**Barrel helicopter for open days**

**Who and why**
- A model-flying club wants a crowd-puller for its open days: a radio-controlled electric helicopter of 450 size that looks like a wooden barrel on wheels, with a comic aviator riding in the nose.
- It has to fly and taxi properly. It is not a static display.

**What it must do**
- Hover for at least 6 minutes on one pack.
- Taxi and land on tarmac and short grass.
- Come down under control, still steerable, if the motor stops in the air.
- Show a rider at least 90 mm high, whom no moving part can reach.
- Let one person disconnect the battery by hand, without tools and without opening the body, once the rotors stand still.

**Targets and limits**
- Yearly volume: 1.
- Ready to fly: no more than 1.1 kg.
- Power: 11.1 V, motor of 270 W.
- With the main blades off, it fits a carrying case of 750 x 250 x 250 mm inside.
- Hard landings: 5 g. On a flat floor only the wheels may touch, even then.
- Outdoors in dry weather, with dust and grass cuttings.

**What it must work with**
- The club's three-cell packs: 2,000 mAh, 105 x 34 x 21 mm, 165 g, with XT60 plugs.
- Ordinary hobby servos, receiver and gyro on 5 V.

**Cost and making**
- Aim: 900 euros for material, bought parts and outside work. Members' hours are free.
- Built by the club's own model engineers on small machines, mostly by one person in the evenings.
- No money for moulds or press tools that would serve a single part.

**Design reasoning**

**What the barrel has to carry**

I start with hover. At the 1.1 kg limit the rotor lifts 10.8 N. With a 760 mm disc (0.45 m²) the ideal power is 10.8^1.5/√(2 × 1.2 × 0.45) = 34 W. Blade drag, tail and gears will multiply that, but a 270 W motor leaves room. I expect the machine to weigh about 860 g, and I use that for the loads. A 5 g landing is then 5 × 0.86 × 9.81 = 42 N. I allow a seventh of the weight on the tail wheel, so it sees about 6 N and each main wheel about 18 N.

The first choice is whether the barrel is the structure. A wooden shell that also held shafts and gears would have to keep their centres through damp and knocks. I make the barrel a skin over metal frames instead. Two upper plates of 1 mm aluminium stand 22 mm apart and hold mast, motor, servos and boom. Two lower plates stand 40 mm apart, because the tray that they hold runs on forward under the 34 mm pack. Plates are laser-cut, which needs no tools. Lightly loaded brackets, clamps and trays are nylon printed from powder, and that also keeps milling hours for the rotor head.

**Drive, and coming down without it**

The motor stands upright ahead of the mast. A 13-tooth brass pinion turns a 150-tooth acetal gear, 11.5 to 1. Module 0.5 would put the motor 40.8 mm from the mast and its 27.5 mm can would reach x = 54.5, into the bridge of wood that starts at 51. Module 0.4 brings the centre to 32.6 and the can ends at 46.4. Unloaded, the rotor could reach 3,550 × 11.1/11.5 = 3,400 rpm, so a governor has a good margin to hold 2,200.

I expect 0.3 N m at the rotor in hover, still to be tested. The drive gives 0.45 continuously and 0.7 at peak, or 0.7/0.030 = 23 N at the teeth. A one-way roller clutch rated at 1.76 N m sits in the gear's hub. The tail drive gear is bolted to the mast, below the clutch, so when the motor stops both rotors run on and the pilot can still steer.

For the tail I weigh a separate motor against a belt. Each 10 g at the tail shaft needs 10 × 413/112 = 37 g at the pack to balance it, and a motor would also need wires along the boom. I take a 3 mm toothed belt with a quarter twist inside the boom. The tail turns 109/22 = 4.95 times as fast as the rotor.

**The head**

Three small servos move a swashplate through balls 120 degrees apart. Each can push 0.18/0.015 = 12 N. A flybar steadies the rotor, so the only gyro is for the tail.

The blades are routed spruce with a brass bar in the nose, which brings the centre of mass forward. A blade of about 25 g at 0.21 m pulls 0.025 × 230² × 0.21 = 278 N, and the grip brings it to 300 N. Each grip therefore has a thrust bearing between its two radial ones. The M2 screw in the spindle's end carries 300/2.07 = 145 MPa. Aluminium doublers spread the pull into the wood.

The main disc reaches 42 mm over the tail disc, with about 35 mm of height between them. The spindle's bore stops its teeter at 1.5 degrees, which costs 380 × tan 1.5° = 10 mm of that. The flybar's slot stops it at 15 degrees. Above the rider's hair, at a radius of 108 mm, the paddle then drops 29 mm. A pitched paddle should clear the hair by about 9 mm.

**Tail and boom**

The boom is a 12 mm aluminium tube with a 0.5 mm wall. The 6 N from the tail wheel acts 335 mm behind its clamp: 6 × 335/50 = 40 MPa, before the two braces help. The tail servo sits in the frame, and a long rod under the boom works a bell crank. The servo stalls at 14 N. A bare 1.6 mm steel rod 320 mm long buckles at about 6 N; glued into a 3 mm aluminium sleeve it holds 29 N.

**Wheels under a low belly**

The barrel stands only 18 mm off the floor, so stiff wire legs are tempting, but they would pass every landing straight into the frame. I use nylon wishbones with bought model-car dampers and tyres. The rubber stops touch after 4.5 mm of damper travel. At the full 13 degrees the belly is still about 4 mm clear. The tail wheel swivels on a truss of soldered brass wire with its own damper, whose spring gives about 11 N at full stroke. At the wheel that is 11 × 27/89 = 3.3 N, so the 6 N of a 5 g landing drives it to its stop.

**Barrel and rider**

A formed plastic barrel would need a mould for one piece, and the cost aim rules that out. I carve two halves and a hatch from spruce, with a 2.5 mm wall and plywood formers across the grain. Each half hangs on two screws and meets the other at magnets. Around the side servos the top opening reaches 33.5 mm to each side. Their horns, with the nuts on them, swing 31.8 mm out, so an opening of 28 mm would be 3.8 mm short, and with a wrong setting in the transmitter a horn could catch on the wood in flight. The rearmost trumpet stands 9.5 mm further out than the others, clear of the horn. The rider is printed in parts, with trousers and shirt hollow, then pegged, glued and painted. He sits over the pack.

**Power and wires**

The pack lies in the nose, where it balances the tail. It is strapped to a sled that also holds its plug, so pushing the sled in connects it and drawing it out cuts everything. The 40 A controller lies on the floor behind. Its three motor leads climb the left frame's front leg, tied to it. The receiver sits behind the mast and the gyro on the boom, so only a short lead runs between them.

I leave out a fuse, since it would take the controls with it. The controller's own low-voltage and heat cut-off has to do, and a short in the battery leads stays unprotected; the club has yet to be asked whether it agrees. Both leads, on either side of the plug, therefore have a second sleeve of shrunk plastic, 0.25 mm thick, over their insulation. They are held at both ends and run 14 mm from the nearest edge of sheet metal.

**Order of building**

Servos, bearing blocks, motor, boom and belt go on the left upper plate, and the right one, with its own servo, closes them in. Then come mast and gears, head, tail, and the lower frame with its tray. Wires and suspension follow, then the barrel from both sides, wheels, rider, blades and pack. For service a barrel half draws out sideways, but only with its wheel off. The hatch on the right opens on the gears.

**Check against the brief**

- Hover time: to be tested. At an estimated 11 A, 80% of the pack lasts 2.0 × 0.8/11 × 60 = 8.7 minutes.
- Mass: estimated at 860 g; to be weighed. It could come out nearer 1 kg, which is too close to 1.1 to settle without scales, and the landing loads would then rise by a sixth.
- Supply and motor: met, 11.1 V and 270 W; the club's pack and its plug fit the sled (the plug is glued in, so each further pack needs its own sled), and the controller gives servos, receiver and gyro their 5 V.
- Case: met. With the flybar turned fore and aft it is 653 long, about 207 wide and 210 high, inside 750 x 250 x 250.
- Steering without the motor: the clutch provides it; to be flown.
- Rider: about 103 mm high from heel to hair, against 90 asked, met. The 9 mm at the paddle is to be tried by hand at full stick.
- Battery by hand: met; fingers pinch up the sled's latch and draw it out of the open nose. The nose lies under the disc, so throttle hold comes first and the hand follows when the blades stand.
- Only wheels touch: about 4 mm are left at full spring travel, but the soft tyres squash too in a hard landing; to be tested. About 3 mm of squash would bring the nose down to the floor, and the rubber stops must then be longer.
- Tarmac and short grass: to be tested. The 18 mm tail wheel may drag in the grass; if it does, it needs a larger wheel and fork.
- 5 g: to be tested. The main springs go onto their rubber stops. The tail damper bottoms and then pushes with 6 × 89/27 = 20 N, so the wire truss is the piece I would watch. Its bending stress has to be worked out before that test.
- Dust: the radial bearings of grips, levers and wheels are shielded, the thrust bearings are open; to be tested.
- Cost: not costed; the parts list has to be priced against the 900 euros before anything is ordered. Cut sheet, printed nylon, carved wood and bought car parts all serve it.

Two other points remain. The transmitter must still limit the side servos' travel, though at no angle can their horns or links reach the wood. Balance at the mast also has to be checked before the first flight.

design.py (build123d, millimetres) builds the pieces and their assembly, and ends with product, the parts list, where each made piece names the folder of its shop programs. Its other words: bodies: what moves as one, the first standing still; joins: how the copies of a body hold; joints: a tree, each at 0 in the pose drawn; stops: copies that meet at the end of a range; loops: pins that close a linkage; couples: gears, screws, belts and cables; rolls: how it runs on the floor; springs: their two ends; cables: drawn only; order: each copy with the way it comes from, and how far; show: about six seconds of the product at work; along: threaded on before the wire is fixed; bends: pressed aside as the other moves; limbs: a latch, tab or flap that bends as part of its piece; yearly: how many are made in a year; spec: the ratings, loads, sizes and flows of such a product; drives: what moves each axis; balances: it walks, flies, swims or balances. Part 1 of 5:

FILE: design.py
"""A 450-size electric helicopter in a wooden barrel, on sprung wheels, with its rider.

Sizes are in the airframe's frame: x forward from the mast, y to the left, z up from the boom's axis."""

import math
from collections import namedtuple
from contextlib import contextmanager
from functools import cache

from build123d import *


X, Y, Z = Vector(1, 0, 0), Vector(0, 1, 0), Vector(0, 0, 1)
SIDES = {"left": 1, "right": -1}
Bore = namedtuple("Bore", "at along d depth kind", defaults=["drill"])  # kind: drill, ream, tap, tap through, spot face, chamfer
PITCH = {1.6: 0.35, 2: 0.4, 3: 0.5}
CLEAR_M2, CLEAR_M3, PILOT, TAP_RUNOUT, LEAD_IN = 2.2, 3.2, 1.7, 1.0, 0.3
BEARING_PRESS, PLASTIC_FIT, GLUE_GAP = 0.01, 0.99, 0.1  # a seat in plastic is 1% under size, and a shoulder or knurl takes its load
SLIP, BOND_GAP = 0.01, 0.04  # on the diameter: a bearing that is pushed in by hand, a seat for retaining compound
ALUMINIUM, STEEL, STEEL_WIRE, BRASS, BRASS_WIRE = "aluminium 6061-T6", "stainless steel 303", "stainless steel 304", "brass C360", "brass C260"
ALLOY_STEEL, NYLON, ACETAL, BLACK, BLACK_ANODISED = "alloy steel 42CrMo4", "PA12", "acetal (POM)", "black plastic", "#1c1c1e anodised aluminium"

YAW, NOSE_DOWN, BOOM_HEIGHT = -90, 1.7, 98.0
ROTOR_ANGLE, TAIL_ANGLE, CASTOR_ANGLE = 50, 60, -60

# Bearings: bore, outside, width, flange, how far the inner ring stands out, name, grams
BEARINGS = {
    "Mast": (5, 11, 5, 0, 0, "BEARING 685", 1.9),
    "Take-off": (3, 8, 3, 0, 0, "ball bearing MR83ZZ 3 x 8 x 3", 0.7),
    "Tail": (3, 8, 3, 9.2, 0, "flanged ball bearing MF83ZZ 3 x 8 x 3", 0.8),
    "Grip": (3, 8, 4, 0, 0, "ball bearing 693ZZ 3 x 8 x 4", 0.8),
    "Tail grip": (3, 6, 2.5, 0, 0, "ball bearing MR63ZZ 3 x 6 x 2.5", 0.3),
    "Lever": (2, 5, 2.5, 6.2, 0.4, "flanged ball bearing MF52ZZ 2 x 5 x 2.5, extended inner ring", 0.25),
    "Swash": (17, 23, 4, 0, 0, "ball bearing 6703ZZ 17 x 23 x 4", 4.0),
    "Slider": (4, 7, 2.5, 8.2, 0, "flanged ball bearing MF74ZZ 4 x 7 x 2.5", 0.35),
    "Wheel": (4, 8, 3, 9.2, 0, "flanged ball bearing MF84ZZ 4 x 8 x 3", 0.6),
}
# Each grip has a thrust bearing between its two radial ones, with a shim on either side: width, name, grams
THRUSTS = {
    "Grip": (3.5, "thrust ball bearing F3-8M 3 x 8 x 3.5", 0.9),  # a main blade and its grip pull 300 N
    "Tail grip": (2.8, "thrust ball bearing F3-6M 3 x 6 x 2.8", 0.35),  # a tail blade and its grip pull 170 N
}
SHIM_T, SHIM_PLAY, SHIMS = 0.3, 0.04, {"Grip": (6, 8), "Tail grip": (4.5, 6), "Inner": (3, 4)}
STACKS = {kind: 2 * (BEARINGS[kind][2] + SHIM_T) + width for kind, (width, *_) in THRUSTS.items()}
BEARING_FLANGE, LEVER_T, RING_OUT, RING_GAP = 0.6, 2.5, 0.4, 0.03
SHOULDER_D, SHOULDER_L, SHOULDER_THREAD, NUTTED_THREAD, EYE_W = 3, 4.2, 4, 5, 4
LINK_PLAY = 0.03  # of a moulded link on its ball or its pivot
E_CLIP, PIN_GROOVE, PIN_END = (1.5, 4, 0.4), 0.5, 0.9  # DIN 6799: groove, outside, thickness
BALL_D, BALL_RISE, BALL_STUD, LINK_END_L, LINK_T, LINK_OD, ROD_D, ROD_THREAD = 4.75, 3.6, 2.5, 9.5, 2.2, 6.8, 1.6, 6
LINK_RODS = {"Servo rod": 41, "Mixer rod": 22, "Flybar rod": 13, "Tail pushrod": 308}
PUSHROD_SLEEVE = (1.7, 3, 296)  # bore, outside, length: with it the rod buckles at 29 N, and the servo stalls at 14

# Frames, of black aluminium sheet
FRAME_Y, FRAME_T, SPACER_AF, SPACER_L, SPACER_STUD, SPACER_THREAD = 11, 1, 4, 8, 4, 5
UPPER_OUT = FRAME_Y + FRAME_T
LOWER_Y = UPPER_OUT + SPACER_L
UPPER_FRONT = [(-90.5, -25, 2), (-58, -34, 4), (-36, -34, 2), (-36, -13, 3), (36, -13, 3), (36, -34, 2), (47, -34, 2), (47, -2, 1), (22, -2, 2), (22, 12, 3), (12, 25, 3), (-16, 25, 3), (-24, 31, 2)]
UPPER_BACK = {"left": [(-40, 31, 3), (-50.5, 25, 3), (-50.5, 12, 1)], "right": [(-36, 31, 2), (-48, 12, 3)]}
UPPER_TAIL = [(-69, 12, 2), (-76, -10, 3), (-90.5, -12, 2)]
UPPER_WINDOWS = [[(-47, -6.5, 2), (-29, -6.5, 2), (-29, 6.5, 2), (-47, 6.5, 2)], [(-60, -14, 2), (-47, -14, 2), (-47, -20, 2), (-60, -25.5, 2)], [(10, -2.5, 2), (17, -2.5, 2), (17, 10, 2), (10, 17, 1.5)]]
LOWER_OUTLINE = [(49, -14, 2), (35, -14, 2), (26, -38, 3), (-26, -38, 3), (-36, -14, 2), (-45, -14, 2), (-70, -41, 3), (-70, -50, 2), (-16, -63, 4), (49, -63, 2)]
LOWER_WINDOWS = [[(-12, -43, 2), (20, -43, 2), (20, -55, 2), (-12, -55, 2)], [(-43, -27, 2), (-32, -42.5, 2), (-18, -42.5, 2), (-18, -58.5, 2), (-60, -48, 2)], [(39.5, -33, 2), (40.5, -57, 2), (25, -57, 2), (25, -43, 2), (32.5, -33, 2)]]
POSTS, MESH_SLOT = [(42, -30), (42, -18), (-54, -29), (-41, -19)], 1  # motor mount and boom block slide in slots, to set the gears' mesh
GROMMET, GROMMET_AT, GROMMET_NOTCH = (4, 6, 9, 1.5), (-38, 19.3), (4, 148)  # bore, hole, flange, its thickness; the notch's width and heading
BLOCK_L, BLOCK_H, BLOCK_SCREW_X, BLOCK_WAIST, UPPER_BLOCK_Z, LOWER_BLOCK_Z = 23, 6, 8, 9, 24, -12.5
MOUNT_L, MOUNT_T, MOUNT_SCREW_X, MOUNT_BORE = 29, 6, 11, 10
PLATE_X, PLATE_Z, PLATE_SCREWS, PLATE_BOSS = (-26, 154), (-63, -61), [(-12, -60.5), (36, -60.5)], 5
PLATE_WINDOWS, PLATE_WINDOW_Y = [(-4, 12), (18, 41), (57, 67), (72, 100), (104, 134)], 14
WALL_Y, WALL_TOP = 18, [(PLATE_X[0], -59), (-15, -58), (28, -46), (68, -46), (140, -56.5), (PLATE_X[1], -56.5)]  # the tray's side walls carry the nose
FOOT_PEG = (147, 33, -57)

# Main drive
MAST_D, MAST_Z, HEAD_BOLT_Z, GEAR_BOLT_Z = 5, (-34, 82), 78, -31.5
MAIN_MODULE, MAIN_TEETH, PINION_TEETH, PINION_SHIFT, BACKLASH = 0.4, 150, 13, 0.3, 0.04
TAIL_MODULE, TAIL_TEETH, TAKE_OFF_TEETH = 0.5, 109, 22
MOTOR_X = MAIN_MODULE * (MAIN_TEETH + PINION_TEETH) / 2
TAKE_OFF_X = -TAIL_MODULE * (TAIL_TEETH + TAKE_OFF_TEETH) / 2
MOTOR_D, MOTOR_L, MOTOR_Z, MOTOR_SHAFT, MOTOR_SHAFT_L, MOTOR_HOLES = 27.5, 30, -2, 3.17, 16, 16
PINION_Z, PINION_FACE, PINION_NECK, PINION_HUB = -18.4, 4.8, (4.4, 6.2), (9.2, 5)  # the neck lets the hob run out
ONE_WAY, SLEEVE_FLANGE, GEAR_FACE, GEAR_HUB_D, GEAR_HOLES = (6, 10, 12), (7, 1.5), 4, 15, (6, 18, 14)
TAIL_GEAR_FACE, TAIL_GEAR_HUB, TAIL_GEAR_HOLES = 3, (11, 7.9), (6, 15.5, 12)
TAKE_OFF_Z, TAKE_OFF_GEAR_Z, TAKE_OFF_HUB, SMALL_SHAFT = (-30, 9.6), -29.6, (7, 4), 3
COLLAR_D, COLLAR_L = 11, 6
FLAT_DEPTH, FLAT_L, SHAFT_COLLAR_D, PULLEY_SEAT = 0.3, 3.4, 3.8, 3.02  # set screws bear in a flat, and the pulleys are pressed on a seat, 3 H7/s6, against a collar

# Servos: case length, width, depth under the ears, height over them, ear thickness, hole pitch, axis from the end, horn
Servo = namedtuple("Servo", "length width down up ear pitch axis horn")
SERVO, TAIL_SERVO = Servo(23, 12, 16, 5, 2, 28, 6.1, 15), Servo(20, 9, 14, 5, 2, 24.6, 4.7, 7)
SERVO_BOSS, HORN_GAP, HORN_T, HORN_STUD, HORN_DROOP = 3, 0.6, 1.5, 3.2, 15  # the side horns hang down, clear of the barrel
SWASH_TRAVEL = [-21, 30]  # of each servo: in flight the cyclic rides on top of a raised swashplate
SIDE_SERVO_AT, REAR_SERVO_AT, TAIL_SERVO_AT = (-3.5, 1), (-38, 18), (-80, -19)

# Swashplate and head; the head's sizes are in its own frame, blades along x
SWASH_Z, SWASH_ARM, SWASH_D, SWASH_UNDER, SWASH_ARM_W = 48.5, 23, 26, 3, 5
PIVOT_BALL, PIVOT_RACE, PIVOT_BUSH = (10, 6, 6), (14, 4), (7, 3)  # spherical plain bearing GE6; the bush that slides on the mast has a collar under it
INNER_D, INNER_TOP, INNER_BORE, INNER_BALL_Z = 20, 9, 12.5, 6.5
GUIDE_X, GUIDE_Z, GUIDE_W, GUIDE_PIN, GUIDE_SCREW = (-31, -28.8), (25, 62), 7, (1.5, 9), (-33, 27.8)
GUIDE_SCREWS, GUIDE_LUG_Y, GUIDE_RELIEF = {"left": [GUIDE_SCREW], "right": [GUIDE_SCREW, (-27.5, GUIDE_SCREW[1])]}, -5, 3.5  # the rear horn swings up on the left
ROLLER_D, ROLLER_FLANGE, ROLLER_W, KEYHOLE_Z = 2.5, (3.6, 0.5), 3, 34.5
WASHOUT_Z, WASHOUT_BASE, WASHOUT_PIN_X, WASHOUT_PIN, WASHOUT_LONG = 65.7, (12.5, 11, 6.5), 4, (1.5, 14, 4.5), 18.5
INNER_BALL_R = INNER_D / 2 + BALL_RISE
FLYBAR_Z, SPINDLE_Z, STEM_D, STEM_Z, YOKE = 88, 104, 11, 73, (16, 11, 9)
FLYBAR_SLOT, SEESAW_TILT = (3, 5), 15  # the slot's ends stop the flybar before a paddle reaches the figure
SEESAW_IN, SEESAW_H, MIXER_Y, MIXER_BALL_Y = (STEM_D / 2 + RING_GAP + RING_OUT, 7), 7, 4.8, 15
MIXER_X = SEESAW_IN[0] + LEVER_T + 2 * RING_OUT
CAGE_IN, CAGE_RAIL, CAGE_END, CAGE_H, CAGE_HUB = (14.7, 19), 2.5, 4, 6, 3.8
FLYBAR_D, FLYBAR_L, FLYBAR_THREAD, PADDLE = 2, 190, 10, (55, 32, 4.5)
DAMPER, DAMPER_SEAT, SPINDLE_SLEEVE = (3, 1.8), (6.2, 3.2), (4.4, 4.5)
TEETER_BORE = 3.2  # it stops the spindle at 1.5 degrees, which keeps the main blades above the tail rotor
GRIP_SEAT_X = YOKE[0] / 2 + SPINDLE_SLEEVE[1]
SPINDLE_HALF = GRIP_SEAT_X + STACKS["Grip"]
GRIP_D, GRIP_FLATS, GRIP_LIP, GRIP_END, GRIP_SLOT_X = 11.5, 10.5, 6, 45, 30
GRIP_SQUARE, GRIP_SPIGOT, FORK_PLAY, FORK_LEAD_IN = (8.2, 2.5), 9.8, 0.05, 0.5  # the square clocks the pitch arm to the fork
BUTTON_D, BUTTON_H, BUTTON_RECESS = 18, 3, (4.2, 1.5)
ROTOR_R, BLADE_BOLT_X, BLADE_CHORD, BLADE_T = 380, 40, 32, 5
BLADE_ROOT, BLADE_NECK = (9, 28, 45), 12  # length inside the bolt, end of the flat, start of the full chord
DOUBLER_T, BLADE_BUSH_D = 0.5, 4
NOSE_WEIGHT, NOSE_WEIGHT_AT = (2, 220), (110, -4.3, -0.7)  # a square bar that brings the centre of mass to a third of the chord

# Boom and tail
BOOM_D, BOOM_WALL, BOOM_X = 12, 0.5, (-392, -45)
BOOM_KEYS_X, BOOM_KEY_D, BOOM_KEY_SLOT = (-383, -58), 2.5, 4  # pegs of the clamps stand in slots at the tail and in holes in front
BOOM_BLOCK_X, BOOM_BLOCK_H, BOOM_SCREWS = (-70, -27.3), 22, [(x, z) for x in (-51, -65) for z in (-8.5, 8.5)]
BOOM_POCKETS_X = [(-62, -54), (-48, -38.5)]
BELT_TEETH, BELT_PITCH, BELT_W, BELT_T, PULLEY_TEETH = 385, 2.032, 3, 0.6, 11
PULLEY_R = PULLEY_TEETH * BELT_PITCH / (2 * math.pi) - 0.25
BELT_SPAN = round((BELT_TEETH - PULLEY_TEETH) * BELT_PITCH / 2)
TAIL_X = TAKE_OFF_X - BELT_SPAN
CASE_Y, CASE_T, CASE_H, CASE_X, BRACKET_T, SPLIT_GAP = 7, 2, 19.6, (-392, -374), 1.5, 0.6  # the case slides on the boom to tension the belt
CASE_SCREWS = [(x, z) for x in (-388, -378) for z in (-7.7, 7.7)]
BEARING_SPAN, END_FLOAT = 2 * (CASE_Y - BEARING_FLANGE), 0.1
PULLEY_Z = (-BELT_W / 2 - 1.4, (BEARING_SPAN - END_FLOAT) / 2)
TAIL_ROTOR_Y, TAIL_ROTOR_R, TAIL_SHAFT_Y = -33, 75, (-37.5, 9.4)
TAIL_HUB_D, TAIL_HUB_L, TAIL_NECK = 7, 6.6, 3.7
TAIL_GRIP_FLOAT = 0.2  # a grip's screw seats on the journal's end and leaves the bearings free
TAIL_GRIP_D, TAIL_GRIP_FLATS, TAIL_GRIP_LIP, TAIL_GRIP_R, TAIL_SEAT_R, TAIL_SLOT_R = 9, 8, 4.6, (3.6, 26), 7.6, 18
TAIL_BOLT_R, TAIL_BLADE, TAIL_ROOT, COUNTERWEIGHT = 22.5, (17, 1.9), (3, 4.1, 4.5), (4.5, 2.5)  # root: thickness, length inside and outside the bolt
TAIL_ARM, TAIL_LINK_R = TAIL_GRIP_D / 2 + BALL_RISE, (TAIL_GRIP_R[0] + TAIL_SEAT_R) / 2
TAIL_LINK_L, TAIL_LINK_BOSS, COLLAR_SCREW = 10, (3.8, 3), (2, 3.1, 3)  # the screw's shoulder, its length and its thread's
SLIDER_Y, SLIDER_COLLAR_D, PITCH_PLATE_T, RING_D, RING_T, RING_ARM = -13.6, 4.9, 3.6, 9.4, 4, (6.1, 4.4)
CRANK_ARMS, CRANK_Z, CRANK_T, CRANK_W, CRANK_HUB, BRACKET_H = (15, 11.5), -11.2, 3.6, 4.6, (7.4, 4.6), 5
CRANK_AT = (TAIL_X + CRANK_ARMS[0], SLIDER_Y - BEARING_FLANGE - RING_T / 2)
BANDS_X, BAND = (-373, -362), (12.8, 9)
CLAMP_X, CLAMP_Y, CLAMP_Z, CLAMP_SCREWS = (-344, -310), 11, 7.5, [(x, y) for x in (-340, -327, -314) for y in (-8.3, 8.3)]
BRACE_D, BRACE_FRONT, BRACE_REAR, BRACE_FLAT, BRACE_EYE, BRACE_HOLE, BRACE_BEND = 2.5, (-66, -46), (-314, 12, -11), 10, 3, 2.3, 10

# Tail undercarriage
WIRE_D, WIRE_BEND = 1.5, 2.25  # the castor's fork
TRUSS_D, TRUSS_BEND, TRUSS_Y, TRUSS_TOP_Z, TRUSS_TOP_X = 1.8, 2.7, 13.5, -10.5, (-327, -350)
SWIVEL_X, SWIVEL_Z, SWIVEL_D, SWIVEL_WALL, TRUSS_FEET_Z, TRUSS_LAP = -391, (-91.5, -63), 2.6, 0.5, (-66.5, -85), 6
BUSH_D, TIE_L, LUG_L, LUG_T, TAIL_SHOCK_TOP = 4.6, 20, 8, 1.5, (-409, -10)
TAIL_WHEEL, TAIL_HUB_W, CASTOR_TRAIL, TAIL_AXLE_Z, WHEEL_COLLAR = (10, 4), 5, 14, -101, (4, 2)

# Main undercarriage; the wheel's sizes run outward along its axle from its middle
AXLE_X, WHEEL_AT, CAMBER = 55, (84, -63), 12
TYRE_D, TYRE_W, PADDLES, PADDLE_H, RIM_D, RIM_SEAT, RIM_WALL, SPOKES, RIM_HUB = 65, 28, 18, 2, 49, 46, 1.2, 12, (11, 8)
UPRIGHT_IN, UPRIGHT_REACH, UPRIGHT_W, UPRIGHT_HUB, AXLE_D, AXLE_Z, AXLE_RELIEF = -10, 10, 6, (-14, -5), 4, (-12.5, 10.5), 1
WISHBONE_AT, WISHBONE_X, WISHBONE_LUG, WISHBONE_BOSS = (25, -62.5), (48, 76), (53, 71), 5.6
CAMBER_LINK_AT, SHOCK_TOP, SHOCK_FOOT, SHOCK_X = (32, -49), (45.5, -7), (58, -65), 61
TOWER_X, TOWER_BACK, TOWER_SCREWS, SEAT_Z, SEAT_X = (49.5, 53.5), 42.5, [(45.5, -38), (45.5, -57)], -26, 88
TOWER_OUTLINE = [(20.2, -45.8, 0), (20.2, -54, 1), (36, -53, 3), (36, -45, 3), (26, -39, 3), (30, -26, 6), (50, -8, 2.5), (45, -2, 2.5), (14, -24, 6)]
SHOCK_D, SHOCK_COLLAR, SHOCK_SEAT, SHOCK_PITCH, SPRING_D = 7, (9, 5), 12, 0.5, 9
Shock = namedtuple("Shock", "body fitted wire coils free")
SHOCKS = {"Shock": Shock(34, 36, 0.9, 8, 40), "Tail shock": Shock(22, 20, 0.8, 7, 22)}
BUMP_STOP, SPRING_PLATE_BOSS = (6, 8), 1.5  # the rubber stops the wishbones before the barrel meets the floor

# Rows: x, half width, top, bottom
BARREL_ROWS = [(-84, 40, 12, -60), (-76, 43, 14, -63), (-60, 47, 16, -66), (-38, 51, 18, -69), (-10, 54, 19, -72), (20, 57, 20, -74), (55, 58, 21, -76), (90, 58, 21, -77), (125, 57, 20, -76), (160, 55, 17, -73)]
BARREL_WALL = 2.5
COCKPIT = {
    "right": [(61, 30, 0), (63, 17, 7), (86, 5, 40), (106, 0, 40), (124, -3, 2), (121, -20, 30), (123, -46, 20), (133, -57, 20), (156, -67, 4), (158, -85, 0)],
    "left": [(61, 30, 0), (63, 17, 7), (83, 3, 20), (92, -24, 15), (104, -33, 15), (124, -35, 2), (124, -54, 7), (154, -58, 3), (158, -85, 0)],
}
TOP_OPENING = {  # the side servos' horns, with their nuts, swing 31.8 out
    "right": [(-74, -5, 0), (-74, 16, 4), (-25, 20, 4), (-22, 33.5, 2), (13, 33.5, 2), (14, 27.5, 3.2), (19, 20, 4), (44, 19, 10), (51, 5, 10), (51, -5, 0)],
    "left": [(-74, -5, 0), (-74, 16, 4), (-58, 20, 4), (-50, 29, 4), (-25, 29, 2), (-22, 33.5, 2), (15, 33.5, 2), (18, 28, 4), (44, 19, 10), (51, 5, 10), (51, -5, 0)],
}
SHOCK_SLOT = [(53, -1, 3.2), (67, -1, 3.2), (67, -57, 2), (79, -57, 3.2), (79, -82, 0), (45, -82, 0), (45, -46, 3.2), (53, -46, 2)]
SLOT_FLOOR, HATCH_X, HATCH_Z, HATCH_GAP, HATCH_R = 24, (-28, 29), (-43, -4.5), 0.3, 2.2
HINGES_X, HINGE_L, HINGE_W, HINGE_T, KNUCKLE_R, LEAF_ANGLE = (-17, 21), 12, 4.6, 0.4, 0.8, 3
FORMERS = {  # x, first and last angle above the level, width
    "Stern former": (-76.5, 86, -86, 3),
    "Rear former": (HATCH_X[0], 42, -56, 5),
    "Front former": (HATCH_X[1], 42, -56, 5),
    "Bridge former": (58.5, 86, 44, 4),
}
FORMER_T, MAGNET, SEAM_MAGNETS_X, HATCH_MAGNET_X, MAGNET_GAP = 1.5, (5, 2, 2.5), (-81, 54.5), 0, 0.08
NAIL_NOTCH_X, NAIL_NOTCH_H = (12, 24), 3  # in the sill
BARREL_SCREWS = [(x, 13) for x in (-10, 140)]
TRUMPETS, TRUMPET_AXIS, TRUMPET = [(9, -49, 15.5), (24, -39.5, 22), (38.5, -39.5, 18.5), (52.5, -39.5, 15)], (0.3, -0.6, 0.74), (13.6, 6.5, 17, 5)  # the rearmost stands clear of the servo's horn
PIPE_D, PIPE_WALL, PIPE_BEND, PIPE_STUB, PIPE_WAY, PIPE_INWARD = 7, 0.5, (45, 18), 18, (-1, 0.16, 0.04), (0, -0.78, -0.62)
PIPES, PIPE_BAND_AT = {"Upper exhaust": ((0, 50.5, 3), 100), "Lower exhaust": ((-14, 53.5, -4), 80)}, 72

# Electrics
BATTERY, BATTERY_X, BATTERY_Z, STRAP_X, STRAP_W = (105, 34, 21), 60, -58, 72, 12
SLED_X, SLED_Y, SLED_T, SLED_PLAY, SLED_HOLDER, SLED_TRAVEL = (58, 148), 19, 1.5, 0.2, (18.6, 11), 125  # the pack rides into the nose on a sled that carries its plug
LATCH_X, LATCH_W, LATCH_T, LATCH_BARB, LATCH_LIFT, CATCH_X = (120, 161), 16, 1.3, 0.6, 2, (145, 150.5)
ESC, ESC_X, ESC_BOARD, PHASE_POSTS = (55, 28, 12), -9.5, 4, [(-24, y) for y in (2, 6, 10)]
PLUG, PLUG_Z, PLUG_PINS, PLUG_ENTERS, PLUG_GRIP = (16, 8, 9), -52, 7.2, 7, (3, 0.6)
SOCKET_FLANGE, SOCKET_SCREWS = (34, 16, 2), 25
RISERS_X, RISER_Y, RISER_TIE_Z = (34.1, 36.3, 38.5), UPPER_OUT + 1.2, -24  # where the phase leads are tied to the frame
RECEIVER, RECEIVER_X, GYRO, GYRO_X, TIES_X, PAD = (21, 20, 15), -60.5, (22, 18, 9), -97.5, (-103, -92), (18, 14, 2)
GYRO_LID, GYRO_FLUTES = 3, (7, 2.4)  # count and pitch
AERIAL = [(-60, -10, 16), (-60, -15, 16), (-60, -15, 4), (-40, -32, -12), (40, -43, -18), (54.5, -49, -18), (54.5, -59.5, -18), (49, -59.5, -28), (47.5, -59, -42), (49, -55, -51), (49, -42, -51)]  # it hangs out of the right shock's slot
LEAD_PLUG, LEAD_PLUG_OUT, CHANNELS, CHANNEL_PITCH, CHANNEL_Y = (8, 2.4, 14), 6, 5, 2.7, -5
PHASES, PHASE_WAY, BULLET = {"red": "#c8202a", "blue": "#3c5aa0", "yellow": "#c8c040"}, (-0.45, 0.45, 0.77), (3.5, 4.4, 3, 8)  # bullet: pin, sleeve, socket's mouth, end
POWER_LEAD, PHASE_LEAD, SIGNAL_LEAD = 3.5, 2.2, 0.9  # 14, 16 and 26 AWG; the first with a second sleeve, 0.25 thick
POLES = {-PLUG_PINS / 2: "red plastic", PLUG_PINS / 2: "black plastic"}
CORES = ("#4a2a1a plastic", "#b42020 plastic", "#d87a1e plastic")  # minus, plus, signal

# Figure, about the middle of its seat: x forward, y to its left, z up
HIP, SHIRT, JACKET, HEAD = ((1, 0, 8), 16, 12), ((3, 0, 27), 16, 15), ((3, 0, 34.5), 18, 15), ((24, 0, 46), 9.5, 10.5)  # middle, radius, half length
JACKET_AXIS, HEAD_AXIS, CAP_AXIS, GOGGLE_AXIS = (0.15, 0, 1), (1, 0, 0.5), (0.42, 0, 1), (1, 0, 0.7)
WAIST_Z, BELT_D, WAIST_SPIGOT, FIGURE_WALL, PEG = 16, 28.5, 16, 1.5, 4
LEG, ANKLE = [(3, 7, 8.5, 7.2), (10, 17, 7, 8), (17.5, 26.5, 2.5, 7.6), (23, 30, -4.5, 7.2), (28, 29.5, -12, 6.6)], (32.5, 28.5, -19)  # x, y, z, radius
HEEL, TOE = (49, 29, -30.5), (50, 46, 1)
SOLE = [(0, 2.6, 2), (0.08, 5, 4), (0.28, 7, 5), (0.52, 9.2, 4.2), (0.76, 7.4, 2.8), (0.93, 3, 1.7), (1, 1, 0.9)]  # share of the length, half width, half thickness
ARMS = {"right": ((12.5, -14, 39), (21.5, -20, 23), (33, -13, 3)), "left": ((10.5, 15, 40), (13.5, 32, 29), (16, 48, 9))}  # shoulder, cuff, fist
NOSE = [(31.5, 0, 44.5, 3.2), (37, -0.5, 44.3, 3.6), (42.5, -1, 41, 4.3), (46, -1, 36, 4.3)]
CAP_T, CAP_RIM, GOGGLES, HANDLE = 1.4, 3.2, (31.8, 0, 52.6), (3.5, 15)
CAP_STRAP = [(24, 6.5, 52.5), (18, 10.5, 53.5), (12.5, 12.5, 58), (7, 15, 58.8)]
HAIR_D, HAIR = 2.3, [(24.5, -6.5, 55), (20.5, -12.5, 65.5), (19, -12, 71), (15, -15, 70.5), (15, -16, 63.5)]  # root, fork, tips


# ---- Features that many pieces share

def seat(origin, z_dir=Z, x_dir=None):
    z_dir = Vector(z_dir).normalized()
    x_dir = Vector(x_dir) if x_dir is not None else Y if abs(z_dir.X) > 0.9 else X
    return Location(Plane(Vector(origin), x_dir - z_dir * x_dir.dot(z_dir), z_dir))


def point(place, p=(0, 0, 0)):
    return (place * Pos(Vector(p))).position


def way(place, d=Z):
    return point(place, d) - point(place)


def polar(r, angle, z=0):
    return Vector(r * math.cos(math.radians(angle)), r * math.sin(math.radians(angle)), z)


def rod(a, b, d, mode=Mode.ADD):
    a, b = Vector(a), Vector(b)
    add(Solid.make_cylinder(d / 2, (b - a).length, Plane(seat(a, b - a))), mode=mode)


def bore(a, b, d):
    rod(a, b, d, Mode.SUBTRACT)


def block(xs, ys, zs, mode=Mode.ADD):
    add(Solid.make_box(*(abs(b - a) for a, b in (xs, ys, zs)), Plane((min(xs), min(ys), min(zs)))), mode=mode)


def both(half):
    return -half, half


def rounded(points, closed=False):
    """Start, middle and end of the arc at each corner (x, y, z, radius)."""
    ends, n = [], len(points)
    for k, (*p, radius) in enumerate(points):
        p = Vector(*p)
        if not radius or not closed and k in (0, n - 1):
            ends.append((p, None, p))
            continue
        u, v = ((Vector(*points[j % n][:-1]) - p).normalized() for j in (k - 1, k + 1))
        half = math.radians(u.get_angle(v)) / 2
        reach = radius / math.tan(half)
        ends.append((p + u * reach, p + (u + v).normalized() * (radius / math.sin(half) - radius), p + v * reach))
    return ends


def path(points, closed=False):
    """Straight lines through the points, with an arc at each corner that has a radius."""
    ends, edges, n = rounded(points, closed), [], len(points)
    for k, (a, middle, b) in enumerate(ends):
        if middle is not None:
            edges.append(Edge.make_three_point_arc(a, middle, b))
        if closed or k < n - 1:
            edges.append(Edge.make_line(b, ends[(k + 1) % n][0]))
    return Wire(edges)


def outline(points, plane=Plane.XY):
    """A face from corners (u, v) or (u, v, radius)."""
    return plane * Face(path([(p[0], p[1], 0, p[2] if len(p) > 2 else 0) for p in points], closed=True))


def prism(points, plane, start, end, mode=Mode.ADD):
    extrude(outline(points, plane.offset(start)), amount=end - start, dir=plane.z_dir, mode=mode)


def turned(profile, place=Location(), mode=Mode.ADD):
    """Revolves corners (radius, z) about the z of a place."""
    add(place * Solid.revolve(outline(profile, Plane.XZ), 360, Axis.Z), mode=mode)


def ring(inside, outside, z0, z1, edge=0.0):
    """The profile of a ring or, without a bore, a pin, with its outer edges broken."""
    r = outside / 2
    rim = [(r - edge, z0), (r, z0 + edge), (r, z1 - edge), (r - edge, z1)] if edge else [(r, z0), (r, z1)]
    return [(inside / 2, z0), *rim, (inside / 2, z1)]


def lever(eyes):
    """The outline that wraps a row of eyes (x, radius)."""
    flanks = []
    for (a, ra), (b, rb) in zip(eyes, eyes[1:]):
        s = (ra - rb) / (b - a)
        flanks.append([Vector(x + r * s, r * math.sqrt(1 - s * s)) for x, r in ((a, ra), (b, rb))])
    flip = lambda p: Vector(p.X, -p.Y)
    edges = [Edge.make_line(f(a), f(b)) for a, b in flanks for f in (Vector, flip)]
    edges += [Edge.make_three_point_arc(f(before[1]), f(Vector(x, r)), f(after[0])) for before, after, (x, r) in zip(flanks, flanks[1:], eyes[1:]) for f in (Vector, flip)]
    edges += [Edge.make_three_point_arc(p, (x + s * r, 0), flip(p)) for p, (x, r), s in ((flanks[0][0], eyes[0], -1), (flanks[-1][1], eyes[-1], 1))]
    return Face(Wire(edges))


def drill(bores):
    """A reamed hole has a lead-in."""
    for at, along, d, depth, kind in bores:
        at, along = Vector(at), Vector(along).normalized()
        bore(at - along * 0.01, at + along * depth, d)
        if kind == "tap":
            bore(at, at + along * (depth + TAP_RUNOUT), d - PITCH[d])
        if kind in ("ream", "chamfer"):
            turned([(0, 0), (d / 2 + LEAD_IN, 0), (d / 2 - 0.1, LEAD_IN + 0.1), (0, LEAD_IN + 0.1)], seat(at, along), Mode.SUBTRACT)


def flat(d, z):
    """For a set screw, on the +y side of a shaft."""
    block(both(d), (d / 2 - FLAT_DEPTH, d), (z - FLAT_L / 2, z + FLAT_L / 2), Mode.SUBTRACT)


def fork(gap, floor, end, flats):
    """A grip's slot along x, with a lead-in for the blade and two flats for the bolt."""
    half = (gap + FORK_PLAY) / 2
    side = [(half, floor), (half, end - FORK_LEAD_IN), (half + FORK_LEAD_IN, end)]
    prism(side + [(-y, z) for y, z in side[::-1]], FRONT_VIEW, *both(flats), Mode.SUBTRACT)
    for s in (1, -1):
        block(both(flats), (s * flats / 2, s * flats), (floor, end), Mode.SUBTRACT)


def threads(bores):
    return [{"male": False, "d": b.d, "pitch": PITCH[b.d], "from": Vector(b.at), "to": Vector(b.at) + Vector(b.along) * b.depth} for b in bores if "tap" in b.kind]


def male(d, z0, z1, pitch=None):
    return {"male": True, "d": d, "pitch": pitch or PITCH[d], "from": [0, 0, z0], "to": [0, 0, z1]}


def gear(module, teeth, shift=0.0):
    """An involute spur gear's outline, pressure angle 20 degrees, with a tooth on +x."""
    pitch, pressure = module * teeth / 2, math.radians(20)
    base, tip, root = pitch * math.cos(pressure), pitch + module * (1 + shift), pitch - module * (1.25 - shift)
    involute = lambda a: math.tan(a) - a
    thickness = module * (math.pi / 2 + 2 * shift * math.tan(pressure)) - BACKLASH
    half = lambda r: math.degrees(thickness / (2 * pitch) + involute(pressure) - involute(math.acos(min(base / r, 1))))
    start, step, edges = max(base, root), 360 / teeth, []
    for k in range(teeth):
        for s in (-1, 1):
            flank = [polar(r, k * step + s * half(r)) for r in (start, (start + tip) / 2, tip)]
            edges.append(Edge.make_three_point_arc(*flank))
            if start > root:
                edges.append(Edge.make_line(polar(root, k * step + s * half(root)), flank[0]))
        edges.append(Edge.make_line(polar(tip, k * step - half(tip)), polar(tip, k * step + half(tip))))
        edges.append(Edge.make_line(polar(root, k * step + half(root)), polar(root, (k + 1) * step - half(root))))
    return Face(Wire(edges))


def wire(points, d, radius, wall=0):
    """Rod or tube bent through the points."""
    line = path([(*Vector(p), radius) for p in points])
    start = Plane(seat(points[0], Vector(points[1]) - Vector(points[0])))
    section = Face(Wire.make_circle(d / 2, start), [Wire.make_circle(d / 2 - wall, start)] if wall else [])
    add(Solid.sweep(section, line))


def aerofoil(chord, thickness, plane):
    """A symmetric section about its quarter chord, nose toward -x: a round nose, four flat arcs and a blunt trailing edge."""
    nose, tail, r, land = -chord / 4, chord * 3 / 4, thickness * 0.28, 0.4
    edges = [Edge.make_three_point_arc((nose + r * 0.7, -r), (nose, 0), (nose + r * 0.7, r)), Edge.make_line((tail, land), (tail, -land))]
    for s in (1, -1):
        edges.append(Edge.make_tangent_arc((0, s * thickness / 2), (-1, 0), (nose + r * 0.7, s * r)))
        edges.append(Edge.make_tangent_arc((0, s * thickness / 2), (1, 0), (tail, s * land)))
    return plane * Face(Wire(edges))


SIDE_VIEW = Plane((0, 0, 0), X, -Y)  # u is x, v is z; it looks from the right
FRONT_VIEW = Plane((0, 0, 0), Y, X)  # u is y, v is z
ALONG_X = seat((0, 0, 0), X, Y)


# ---- Standard parts

def hexagon(across, z0, z1, mode=Mode.ADD):
    prism([tuple(polar(across / math.sqrt(3), a))[:2] for a in range(0, 360, 60)], Plane.XY, z0, z1, mode)


def make_cap_screw(d, length):
    head, key = {2: (3.8, 1.5), 3: (5.5, 2.5)}[d]
    with BuildPart() as part:
        turned([(0, -length), (d * 0.38, -length), (d / 2, d * 0.12 - length), (d / 2, 0), (head / 2, 0), (head / 2, d * 0.9), (head / 2 - d * 0.1, d), (0, d)])
        hexagon(key, d * 0.45, d, Mode.SUBTRACT)
    return part.part


def make_tapping_screw(d, length):
    head, high = d * 1.9, d * 0.83
    with BuildPart() as part:
        turned([(0, -length), (d * 0.1, -length), (d / 2, d * 0.8 - length), (d / 2, 0), (head / 2, 0), (head / 2, high * 0.58), (head / 3, high), (0, high)])
        block(both(d / 2), both(d / 10), (high / 2, high), Mode.SUBTRACT)
        block(both(d / 10), both(d / 2), (high / 2, high), Mode.SUBTRACT)
    return part.part


def make_shoulder_screw(thread=SHOULDER_THREAD):
    """The shoulder stands on z = 0, the M2 thread below it."""
    with BuildPart() as part:
        turned([(0, -thread), (0.75, -thread), (1, 0.25 - thread), (1, 0), (SHOULDER_D / 2, 0), (SHOULDER_D / 2, SHOULDER_L), (2.2, SHOULDER_L), (2.2, SHOULDER_L + 1.6), (0, SHOULDER_L + 1.6)])
        hexagon(1.5, SHOULDER_L + 0.5, SHOULDER_L + 1.6, Mode.SUBTRACT)
    return part.part


def make_collar_screw():
    """The shoulder stands on z = 0, the M1.6 thread below it."""
    d, length, thread = COLLAR_SCREW
    with BuildPart() as part:
        turned([(0, -thread), (0.6, -thread), (0.8, 0.2 - thread), (0.8, 0), (d / 2, 0), (d / 2, length), (1.6, length), (1.6, length + 1.2), (0, length + 1.2)])
        hexagon(1.3, length + 0.3, length + 1.2, Mode.SUBTRACT)
    return part.part


SPACER_BORES = [Bore((0, 0, SPACER_L), -Z, 2, SPACER_THREAD, "tap")]
POST_BORES = [Bore((0, 0, 0), Z, 2, SPACER_THREAD, "tap"), Bore((0, 0, 2 * FRAME_Y), -Z, 2, SPACER_THREAD, "tap")]


def make_standoff(length, bores, stud=0):
    with BuildPart() as part:
        hexagon(SPACER_AF, 0, length)
        if stud:
            turned([(0, -stud), (0.75, -stud), (1, 0.25 - stud), (1, 0), (0, 0)])
        drill(bores)
    return part.part


def make_set_screw(d):
    with BuildPart() as part:
        turned([(0, -d), (d * 0.38, -d), (d / 2, -d * 0.88), (d / 2, 0), (0, 0)])
        hexagon(d * 0.48, -d * 0.39, 0, Mode.SUBTRACT)
    return part.part


def make_nut(d, lock=False):
    across, high, crown = {2: (4, 1.6, 2.2), 3: (5.5, 2.4, 4)}[d]
    with BuildPart() as part:
        hexagon(across, 0, high)
        turned([(0, 0), (across / 2, 0), (across * 0.6, across * 0.08), (across * 0.6, high - across * 0.08), (across / 2, high), (0, high)], mode=Mode.INTERSECT)
        if lock:
            turned([(0, high), (across * 0.475, high), (across * 0.475, crown - 0.5), (across * 0.4, crown), (0, crown)])
        bore((0, 0, 0), (0, 0, 4), d)
    return part.part


def make_e_clip():
    groove, outside, thickness = E_CLIP
    with BuildPart() as part:
        turned(ring(groove, outside, 0, thickness))
        block((0, outside), both(groove * 0.43), (0, thickness), Mode.SUBTRACT)
    return part.part


def make_grommet():
    """The plate lies between z = 0 and -FRAME_T."""
    inside, hole, flange, thickness = GROMMET
    with BuildPart() as part:
        turned(ring(inside, hole, -FRAME_T, 0))
        for z in (0, -FRAME_T - thickness):
            turned(ring(inside, flange, z, z + thickness, 0.4))
    return part.part


def make_block(size):
    """It stands on z = 0."""
    with BuildPart() as part:
        Box(*size, align=(Align.CENTER, Align.CENTER, Align.MIN))
    return part.part


def make_ring(inside, outside, length, edge=0.0):
    """Washers, dowel pins, sleeves, spacers and collars."""
    with BuildPart() as part:
        turned(ring(inside, outside, 0, length, edge))
    return part.part


def make_turned(profile, bores=()):
    with BuildPart() as part:
        turned(profile)
        drill(bores)
    return part.part


def make_o_ring(inside, cord):
    with BuildPart() as part:
        Torus((inside + cord) / 2, cord / 2)
    return part.part


def make_bearing(kind, outer):
    d, big, width, flange, out, *_ = BEARINGS[kind]
    split = d + (big - d) / 3
    with BuildPart() as part:
        if outer:
            turned(ring(split + 0.35, big, 0, width))
            turned(ring(split - 0.5, big - 0.2, width * 0.3 + 0.02, width * 0.7 - 0.02))  # the row of balls
        else:
            turned(ring(d, split, -out, width + out))
            turned(ring(split - 0.54, big, width * 0.3, width * 0.7), mode=Mode.SUBTRACT)
        if outer and flange:
            turned(ring(big - 1, flange, 0, BEARING_FLANGE))
    return part.part


def make_thrust_bearing(kind, outer):
    """The housing's washer lies on z = 0 and the shaft's on top."""
    (d, big, *_), width = BEARINGS[kind], THRUSTS[kind][0]
    with BuildPart() as part:
        if outer:
            turned(ring(d + 0.2, big, 0, width * 0.3))
            turned(ring(d + 0.6, big - 0.6, width * 0.3, width * 0.7 - 0.02))  # the cage of balls
        else:
            turned(ring(d, big - 0.2, width * 0.7, width))
    return part.part


def make_one_way(rollers):
    """A drawn cup with a lip at each end, and the cage of rollers that grips the sleeve one way; its ramps are left off."""
    (d, big, length), lip, wall = ONE_WAY, 0.5, 0.7
    with BuildPart() as part:
        if rollers:
            turned(ring(d, big - 2 * wall - 0.04, lip + 0.02, length - lip - 0.02))
        else:
            turned(ring(d + 0.4, big, 0, length))
            turned(ring(0, big - 2 * wall, lip, length - lip), mode=Mode.SUBTRACT)
    return part.part


def make_link_ball(pin=0, stud=BALL_STUD):
    """A 4.75 ball on an M2 stud; the swashplate's rear one runs on as the guide pin."""
    with BuildPart() as part:
        turned([(0, -stud), (1, -stud), (1, 0), (1.7, 0), (1.7, 0.4), (1.2, 0.9), (1.2, BALL_RISE), (0, BALL_RISE)])
        with Locations((0, 0, BALL_RISE)):
            Sphere(BALL_D / 2)
        if pin:
            rod((0, 0, BALL_RISE), (0, 0, BALL_RISE + BALL_D / 2 + pin), GUIDE_PIN[0])
        else:
            hexagon(1.5, BALL_RISE + 0.6, BALL_RISE + BALL_D, Mode.SUBTRACT)
    return part.part


def ball_eye(at=(0, 0, 0)):
    with Locations(at):
        Sphere((BALL_D + LINK_PLAY) / 2, mode=Mode.SUBTRACT)


LINK_END_BORES = [Bore((LINK_END_L, 0, 0), -X, ROD_D, 5.6, "tap through")]


def make_link_end():
    with BuildPart() as part:
        Cylinder(LINK_OD / 2, LINK_T)
        turned([(0, 2.5), (0.9, 2.5), (1.6, 4.5), (1.6, LINK_END_L), (0, LINK_END_L)], ALONG_X)
        ball_eye()
        drill(LINK_END_BORES)
    return part.part


def make_double_link():
    span = SPINDLE_Z - FLYBAR_Z
    with BuildPart() as part:
        with Locations((0, 0), (span, 0)):
            Cylinder(LINK_OD / 2, LINK_T)
        block((0, span), both(1.4), both(0.8))
        ball_eye()
        ball_eye((span, 0, 0))
    return part.part


def servo_holes(s):
    return [s.axis - s.length / 2 + x for x in both(s.pitch / 2)]


def make_servo_case(s):
    """The ears' underside lies on z = 0, the output on the z axis, the case's long end at -x."""
    middle = s.axis - s.length / 2
    with BuildPart() as part:
        with BuildSketch(Plane.XY.offset(-s.down)):
            with Locations((middle, 0)):
                RectangleRounded(s.length, s.width, 0.6)
        extrude(amount=s.down + s.up)
        with BuildSketch():
            with Locations((middle, 0)):
                RectangleRounded(s.pitch + 4, s.width, 1)
            with Locations(*[(x, 0) for x in servo_holes(s)]):
                Circle(CLEAR_M2 / 2, mode=Mode.SUBTRACT)
        extrude(amount=s.ear)
        rod((0, 0, s.up), (0, 0, s.up + SERVO_BOSS), s.width - 0.6)
        rod((-s.width / 2, 0, s.up), (-s.width / 2, 0, s.up + SERVO_BOSS - 0.5), s.width * 0.45)
        bore((0, 0, s.up), (0, 0, s.up + SERVO_BOSS), 4.1)
    return part.part


def horn_bores(s):
    return [Bore((s.horn, 0, s.up + SERVO_BOSS + HORN_GAP), Z, 2.05, HORN_T)]


def make_servo_horn(s):
    low = s.up + SERVO_BOSS + HORN_GAP
    with BuildPart() as part:
        extrude(Pos(0, 0, low) * lever([(0, 3.2), (s.horn, 1.95)]), amount=HORN_T, dir=Z)
        rod((0, 0, s.up + 0.1), (0, 0, low), 4)
        rod((0, 0, low), (0, 0, low + HORN_T + 0.8), 3.6)
        drill(horn_bores(s))
    return part.part


MOTOR_BORES = [Bore((x, 0, 0), Z, 3, 4.8, "tap through") for x in both(MOTOR_HOLES / 2)]
MOTOR_TERMINALS = [seat(polar(7, a, MOTOR_L), PHASE_WAY) for a in (-150, -90, -30)]


def make_motor_can():
    """Can and windings, the three bullet sockets on top."""
    with BuildPart() as part:
        turned(ring(MOTOR_SHAFT + 0.1, MOTOR_D, 0, MOTOR_L, 1))
        turned(ring(0, 12.5, 5, MOTOR_L - 5), mode=Mode.SUBTRACT)
        for z in range(16, MOTOR_L - 2, 3):
            turned(ring(MOTOR_D - 1.6, MOTOR_D + 1, z, z + 1.2), mode=Mode.SUBTRACT)
        for terminal in MOTOR_TERMINALS:
            turned(ring(0, BULLET[1], -2, BULLET[2]), terminal)
            turned(ring(0, BULLET[0], -1, BULLET[2]), terminal, Mode.SUBTRACT)
        drill(MOTOR_BORES)
    return part.part


def make_bullet_plug():
    return make_turned([(0, -0.9), (BULLET[0] / 2, -0.9), (BULLET[0] / 2, BULLET[2]), (BULLET[1] / 2, BULLET[2]), (BULLET[1] / 2, BULLET[3] - 1.5), (PHASE_LEAD / 2 + 0.3, BULLET[3]), (0, BULLET[3])])


def make_motor_rotor():
    with BuildPart() as part:
        turned(ring(0, MOTOR_SHAFT, -MOTOR_SHAFT_L, MOTOR_L - 1))
        turned(ring(0, 12, 5.1, MOTOR_L - 5.1))
        flat(MOTOR_SHAFT, PINION_Z + GEARS["Pinion"].bores[0].at[2] - MOTOR_Z)
    return part.part


def make_pulley():
    """MXL, 11 teeth, about the middle of its belt; the hub points up."""
    with BuildPart() as part:
        with BuildSketch(Plane.XY.offset(-BELT_W / 2 - 0.3)):
            Circle(PULLEY_R)
            with PolarLocations(PULLEY_R, PULLEY_TEETH):
                Rectangle(1.2, 0.95, mode=Mode.SUBTRACT)
        extrude(amount=BELT_W + 0.6)
        for s in (1, -1):
            turned([(0, s * (BELT_W / 2 + 0.3)), (4.5, s * (BELT_W / 2 + 0.3)), (4.5, s * (BELT_W / 2 + 1)), (2.2, -s * PULLEY_Z[0]), (0, -s * PULLEY_Z[0])])
        rod(Z * PULLEY_Z[0], Z * PULLEY_Z[1], 4.4)
        drill([Bore(Z * PULLEY_Z[0], Z, SMALL_SHAFT, BEARING_SPAN, "ream")])
    return part.part


def make_belt():
    """Round the upright take-off pulley at the origin and, after a quarter twist, the tail pulley; teeth left off."""
    strand = [(PULLEY_R + r, z) for r, z in ((0, -BELT_W / 2), (BELT_T, -BELT_W / 2), (BELT_T, BELT_W / 2), (0, BELT_W / 2))]
    stations = [(0, 0), (-8, 0), *((-8 - (BELT_SPAN - 16) * k / 8, 90 * k / 8) for k in range(1, 9)), (-BELT_SPAN, 90)]
    with BuildPart() as part:
        for half in (0, 180):
            loft([Pos(x, 0, 0) * Rot(twist + half, 0, 0) * outline(strand, FRONT_VIEW) for x, twist in stations], ruled=True)
        wrap = Solid.revolve(outline(strand, FRONT_VIEW), 180, Axis((0, 0, 0), -Z))
        add([wrap, Pos(-BELT_SPAN, 0, 0) * Rot(90, 0, 180) * wrap])
    return part.part


def make_pivot_ball():
    with BuildPart() as part:
        Sphere(PIVOT_BALL[0] / 2)
        Box(PIVOT_BALL[0] + 1, PIVOT_BALL[0] + 1, PIVOT_BALL[1], mode=Mode.INTERSECT)
        Cylinder(PIVOT_BALL[2] / 2, PIVOT_BALL[0], mode=Mode.SUBTRACT)
    return part.part


def make_pivot_race():
    with BuildPart() as part:
        Cylinder(PIVOT_RACE[0] / 2, PIVOT_RACE[1])
        Sphere(PIVOT_BALL[0] / 2 + 0.03, mode=Mode.SUBTRACT)
    return part.part


def shock_eye(z):
    rod((0, -EYE_W / 2, z), (0, EYE_W / 2, z), 5.2)
    bore((0, -EYE_W, z), (0, EYE_W, z), SHOULDER_D + 0.1)

def make_shock_body(s):
    """The eye lies on the y axis; the collar runs on an M7 x 0.5 thread."""
    with BuildPart() as part:
        turned([(0, 1.8), (1.6, 1.8), (1.6, 3.2), (SHOCK_D / 2, 4.5), (SHOCK_D / 2, s.body), (1.05, s.body), (1.05, s.body - 2), (2.6, s.body - 2), (2.6, 6), (0, 6)])
        shock_eye(0)
    return part.part


def make_shock_rod(s, length):
    plate, piston = SHOCK_SEAT + s.fitted, s.body - 4
    with BuildPart() as part:
        turned([(0, piston - 2), (2.55, piston - 2), (2.55, piston), (1, piston), (1, plate - SPRING_PLATE_BOSS), (SHOCK_D / 2, plate - SPRING_PLATE_BOSS), (SHOCK_D / 2, plate), (SPRING_D / 2, plate),
                (SPRING_D / 2, plate + 1), (1.4, plate + 3), (1.4, length - 1.8), (0, length - 1.8)])
        shock_eye(length)
    return part.part


def make_tyre():
    """A model car's sand tyre with its foam, about its middle."""
    section = lambda r, corner: [(RIM_SEAT / 2, 1 - TYRE_W / 2), (RIM_D / 2 + 0.1, 1 - TYRE_W / 2), (RIM_D / 2 + 0.1, -TYRE_W / 2), (r - 0.8, -TYRE_W / 2, corner), (r + 0.1, 0, 40),
                                 (r - 0.8, TYRE_W / 2, corner), (RIM_D / 2 + 0.1, TYRE_W / 2), (RIM_D / 2 + 0.1, TYRE_W / 2 - 1), (RIM_SEAT / 2, TYRE_W / 2 - 1)]
    wedge = [(RIM_D / 2 + 2, -3.6), (TYRE_D / 2 + 1, -0.2), (TYRE_D / 2 + 1, 0.2), (RIM_D / 2 + 2, 3.6)]
    with BuildPart() as paddle:
        loft([Rot(0, 0, sweep_back) * outline(wedge, Plane.XY.offset(z)) for z, sweep_back in ((0.6 - TYRE_W / 2, 5), (0, 0), (TYRE_W / 2 - 0.6, 5))])
        turned(section(TYRE_D / 2, 3), mode=Mode.INTERSECT)
    with BuildPart() as part:
        turned(section(TYRE_D / 2 - PADDLE_H, 4))
        with PolarLocations(0, PADDLES):
            add(paddle.part)
    return part.part


def make_hinge_leaf(moving):
    """The pin lies on z, the leaves' backs on y = -KNUCKLE_R."""
    s, third, back = (-1 if moving else 1), HINGE_L / 6, -KNUCKLE_R
    with BuildPart() as part:
        block((s * (KNUCKLE_R + 0.1), s * HINGE_W), (back, back + HINGE_T), both(HINGE_L / 2))
        for z0, z1 in [both(third - 0.05)] if moving else [(-HINGE_L / 2, -third - 0.05), (third + 0.05, HINGE_L / 2)]:
            rod(Z * z0, Z * z1, 2 * KNUCKLE_R)
            block((s * 0.1, s * HINGE_W), (back + 0.02, back + HINGE_T), (z0, z1))
        for z in both(HINGE_L / 3):
            rod((s * 3, back + HINGE_T, z), (s * 3, back + HINGE_T + 0.5, z), 1.8)  # tack heads
        if moving:
            bore(-Z * HINGE_L, Z * HINGE_L, 0.8)
        else:
            rod(-Z * HINGE_L / 2, Z * HINGE_L / 2, 0.72)
    return part.part


def keyed(width, high, key):
    """A plug's section, with two corners cut off at +x so that it goes in one way only."""
    w, h = width / 2, high / 2
    return [(-w, -h), (w - key, -h), (w, key - h), (w, h - key), (w - key, h), (-w, h)]


RECEIVER_SOCKETS = [seat((RECEIVER[0] / 2, CHANNEL_Y, RECEIVER[2] / 2 + (k - (CHANNELS - 1) / 2) * CHANNEL_PITCH), X, Y) for k in range(CHANNELS)]
GYRO_SOCKET = seat((0, GYRO[1] / 2, GYRO[2] / 2), Y, X)


def make_lead_plug():
    with BuildPart() as part:
        prism(keyed(*LEAD_PLUG[:2], 0.6), Plane.XY, LEAD_PLUG_OUT - LEAD_PLUG[2], LEAD_PLUG_OUT)
    return part.part


def make_case(size, edge, sockets, flutes=0):
    """Receiver and gyro: a case that stands on z = 0, with its sockets; the gyro's lid has a seam and a fluted edge."""
    with BuildPart() as part:
        Box(*size, align=(Align.CENTER, Align.CENTER, Align.MIN))
        chamfer(part.edges().filter_by(Axis.Z) + part.edges().group_by(Axis.Z)[-1], edge)
        for socket in sockets:
            prism(keyed(*LEAD_PLUG[:2], 0.6), Plane(socket), LEAD_PLUG_OUT - LEAD_PLUG[2], 1, Mode.SUBTRACT)
        if flutes:
            with BuildSketch(Plane.XY.offset(size[2] - GYRO_LID)):
                Rectangle(size[0] + 1, size[1] + 1)
                RectangleRounded(size[0] - 0.6, size[1] - 0.6, 2 * edge, mode=Mode.SUBTRACT)
            extrude(amount=0.3, mode=Mode.SUBTRACT)
            with BuildSketch(Plane.XY.offset(size[2] - GYRO_LID)):
                with GridLocations(GYRO_FLUTES[1], size[1], flutes, 2):
                    Circle(0.6)
            extrude(amount=GYRO_LID, mode=Mode.SUBTRACT)
    return part.part


def make_battery_plug():
    """XT60; it meets its socket on z = 0, and has a finger grip on each side."""
    width, high, length = PLUG
    with BuildPart() as part:
        prism(keyed(width, high, 2), Plane.XY, 0, length)
        extrude(outline(keyed(width - 2, high - 2, 1.5)), amount=PLUG_ENTERS, dir=-Z)
        chamfer(part.edges().group_by(Axis.Z)[0], 0.6)
        for s in (1, -1):
            block((s * (width / 2 - PLUG_GRIP[1]), s * width), both(high), (length / 2 - PLUG_GRIP[0] / 2, length / 2 + PLUG_GRIP[0] / 2), Mode.SUBTRACT)
    return part.part


def make_battery_socket():
    """XT60E, with its flange on z = 0."""
    width, high, length = PLUG
    with BuildPart() as part:
        with BuildSketch():
            RectangleRounded(*SOCKET_FLANGE[:2], 3)
            with Locations(*[(x, 0) for x in both(SOCKET_SCREWS / 2)]):
                Circle(1.3, mode=Mode.SUBTRACT)
        extrude(amount=SOCKET_FLANGE[2])
        prism(keyed(width, high, 2), Plane.XY, 0, length)
        prism(keyed(width - 2, high - 2, 1.5), Plane.XY, 0, PLUG_ENTERS + 0.2, Mode.SUBTRACT)
    return part.part


def make_battery():
    length, width, high = BATTERY
    with BuildPart() as part:
        section = lambda x, inset: Pos(0, 0, high / 2) * outline([(y, z, 3) for y, z in ((inset - width / 2, inset - high / 2), (width / 2 - inset, inset - high / 2), (width / 2 - inset, high / 2 - inset), (inset - width / 2, high / 2 - inset))], FRONT_VIEW.offset(x))
        loft([section(0, 1.5), section(2, 0), section(length - 5, 0), section(length, 2.2)], ruled=True)
        block((length - 0.8, length), both(width / 2 - 6), (6, high - 6), Mode.SUBTRACT)  # the wrap's folded end
    return part.part


def make_speed_controller():
    """Its board, with the transistors under a finned plate, two capacitors at the battery's end and the three phase posts."""
    length, width, high = ESC
    with BuildPart() as part:
        block(both(length / 2), both(width / 2), (0, ESC_BOARD))
        block((8 - length / 2, length / 2 - 14), both(width / 2 - 1), (ESC_BOARD, 8))
        for y in range(-12, 13, 4):
            block((8 - length / 2, length / 2 - 14), (y - 0.6, y + 0.6), (8, high))
        for y in both(5):
            rod((length / 2 - 13, y, 7.9), (length / 2, y, 7.9), 8)
        for x, y in PHASE_POSTS:
            rod((x, y, ESC_BOARD), (x, y, ESC_BOARD + 2), 3)
    return part.part


def make_band(inside, width, thickness):
    """A strap or cable tie that lies round a face."""
    with BuildPart() as part:
        extrude(Face(inside.outer_wire().offset_2d(thickness), [inside.outer_wire()]), amount=width / 2, both=True)
    return part.part


def make_battery_strap():
    """Round the pack and its sled."""
    low, top, y = BATTERY_Z - SLED_T, BATTERY_Z + BATTERY[2], BATTERY[1] / 2
    return make_band(outline([(-y, low), (y, low), (y, top, 2.9), (-y, top, 2.9)], FRONT_VIEW), STRAP_W, 0.8)


def make_lead_tie():
    """Round the left frame's front leg and the three phase leads."""
    rear, front, first, last, out = UPPER_FRONT[5][0], UPPER_FRONT[6][0], RISERS_X[0] - PHASE_LEAD / 2, RISERS_X[-1] + PHASE_LEAD / 2, RISER_Y + PHASE_LEAD / 2 + 0.1
    return make_band(outline([(rear, FRAME_Y), (front, FRAME_Y), (front, UPPER_OUT), (last, out), (first - 0.1, out, 1), (first - 0.1, UPPER_OUT - 0.1, 1)]), 2.5, 0.8)


def make_gyro_tie():
    low, top, r = BOOM_D / 2 + PAD[2], BOOM_D / 2 + PAD[2] + GYRO[2], BOOM_D / 2
    return make_band(outline([(-r + 1.3, -r, 4), (r - 1.3, -r, 4), (GYRO[1] / 2, low), (GYRO[1] / 2, top, 1.2), (-GYRO[1] / 2, top, 1.2), (-GYRO[1] / 2, low)], FRONT_VIEW), 2.5, 0.8)


# ---- Frame

def servo_cut(s, at, heading):
    """The window's corners and the two screws of a servo in a side plate; heading: 1 if its long end points forward."""
    x0, x1 = sorted(at[0] - heading * x for x in (s.axis + 0.2, s.axis - s.length - 0.2))
    z0, z1 = (at[1] + z for z in both(s.width / 2 + 0.2))
    return [(x, z, 0.8) for x, z in ((x0, z0), (x1, z0), (x1, z1), (x0, z1))], [(at[0] - heading * x, at[1]) for x in servo_holes(s)]


SIDE_WINDOW, SIDE_SERVO_SCREWS = servo_cut(SERVO, SIDE_SERVO_AT, -1)
REAR_WINDOW, REAR_SERVO_SCREWS = servo_cut(SERVO, REAR_SERVO_AT, 1)
TAIL_WINDOW, TAIL_SERVO_SCREWS = servo_cut(TAIL_SERVO, TAIL_SERVO_AT, 1)
BLOCK_SCREWS = [(x, z) for x in both(BLOCK_SCREW_X) for z in (UPPER_BLOCK_Z - BLOCK_H / 2, LOWER_BLOCK_Z + BLOCK_H / 2)]
MOUNT_SCREWS = [(MOTOR_X + x, MOTOR_Z - MOUNT_T / 2) for x in both(MOUNT_SCREW_X)]


def make_plate(face, thickness, windows, holes, d=CLEAR_M2, bores=(), slots=()):
    with BuildPart() as part:
        with BuildSketch():
            add(face)
            for window in windows:
                add(outline(window), mode=Mode.SUBTRACT)
            if holes:
                with Locations(*holes):
                    Circle(d / 2, mode=Mode.SUBTRACT)
            if slots:
                with Locations(*slots):
                    SlotCenterToCenter(MESH_SLOT, d, mode=Mode.SUBTRACT)
        extrude(amount=thickness, dir=Z)
        drill(bores)
    return part.part


def make_upper_frame(side):
    """The left plate carries the rear swash servo and the tail servo; the throttle lead lies in a notch of the right one."""
    holes, slots = BLOCK_SCREWS + POSTS + SIDE_SERVO_SCREWS + GUIDE_SCREWS[side], MOUNT_SCREWS + BOOM_SCREWS
    corners = UPPER_FRONT + UPPER_BACK[side] + UPPER_TAIL
    if side == "left":
        return make_plate(outline(corners), FRAME_T, [*UPPER_WINDOWS, SIDE_WINDOW, REAR_WINDOW, TAIL_WINDOW], holes + REAR_SERVO_SCREWS + TAIL_SERVO_SCREWS, slots=slots)
    with BuildSketch() as notched:
        add(outline(corners[1:-2] + [(-70, -12, 3)]))
        with Locations(Pos(*GROMMET_AT) * Rot(0, 0, GROMMET_NOTCH[1])):
            Circle(GROMMET[1] / 2, mode=Mode.SUBTRACT)
            Rectangle(GROMMET[2], GROMMET_NOTCH[0], align=(Align.MIN, Align.CENTER), mode=Mode.SUBTRACT)
    return make_plate(notched.face(), FRAME_T, [*UPPER_WINDOWS, SIDE_WINDOW], holes, slots=slots)
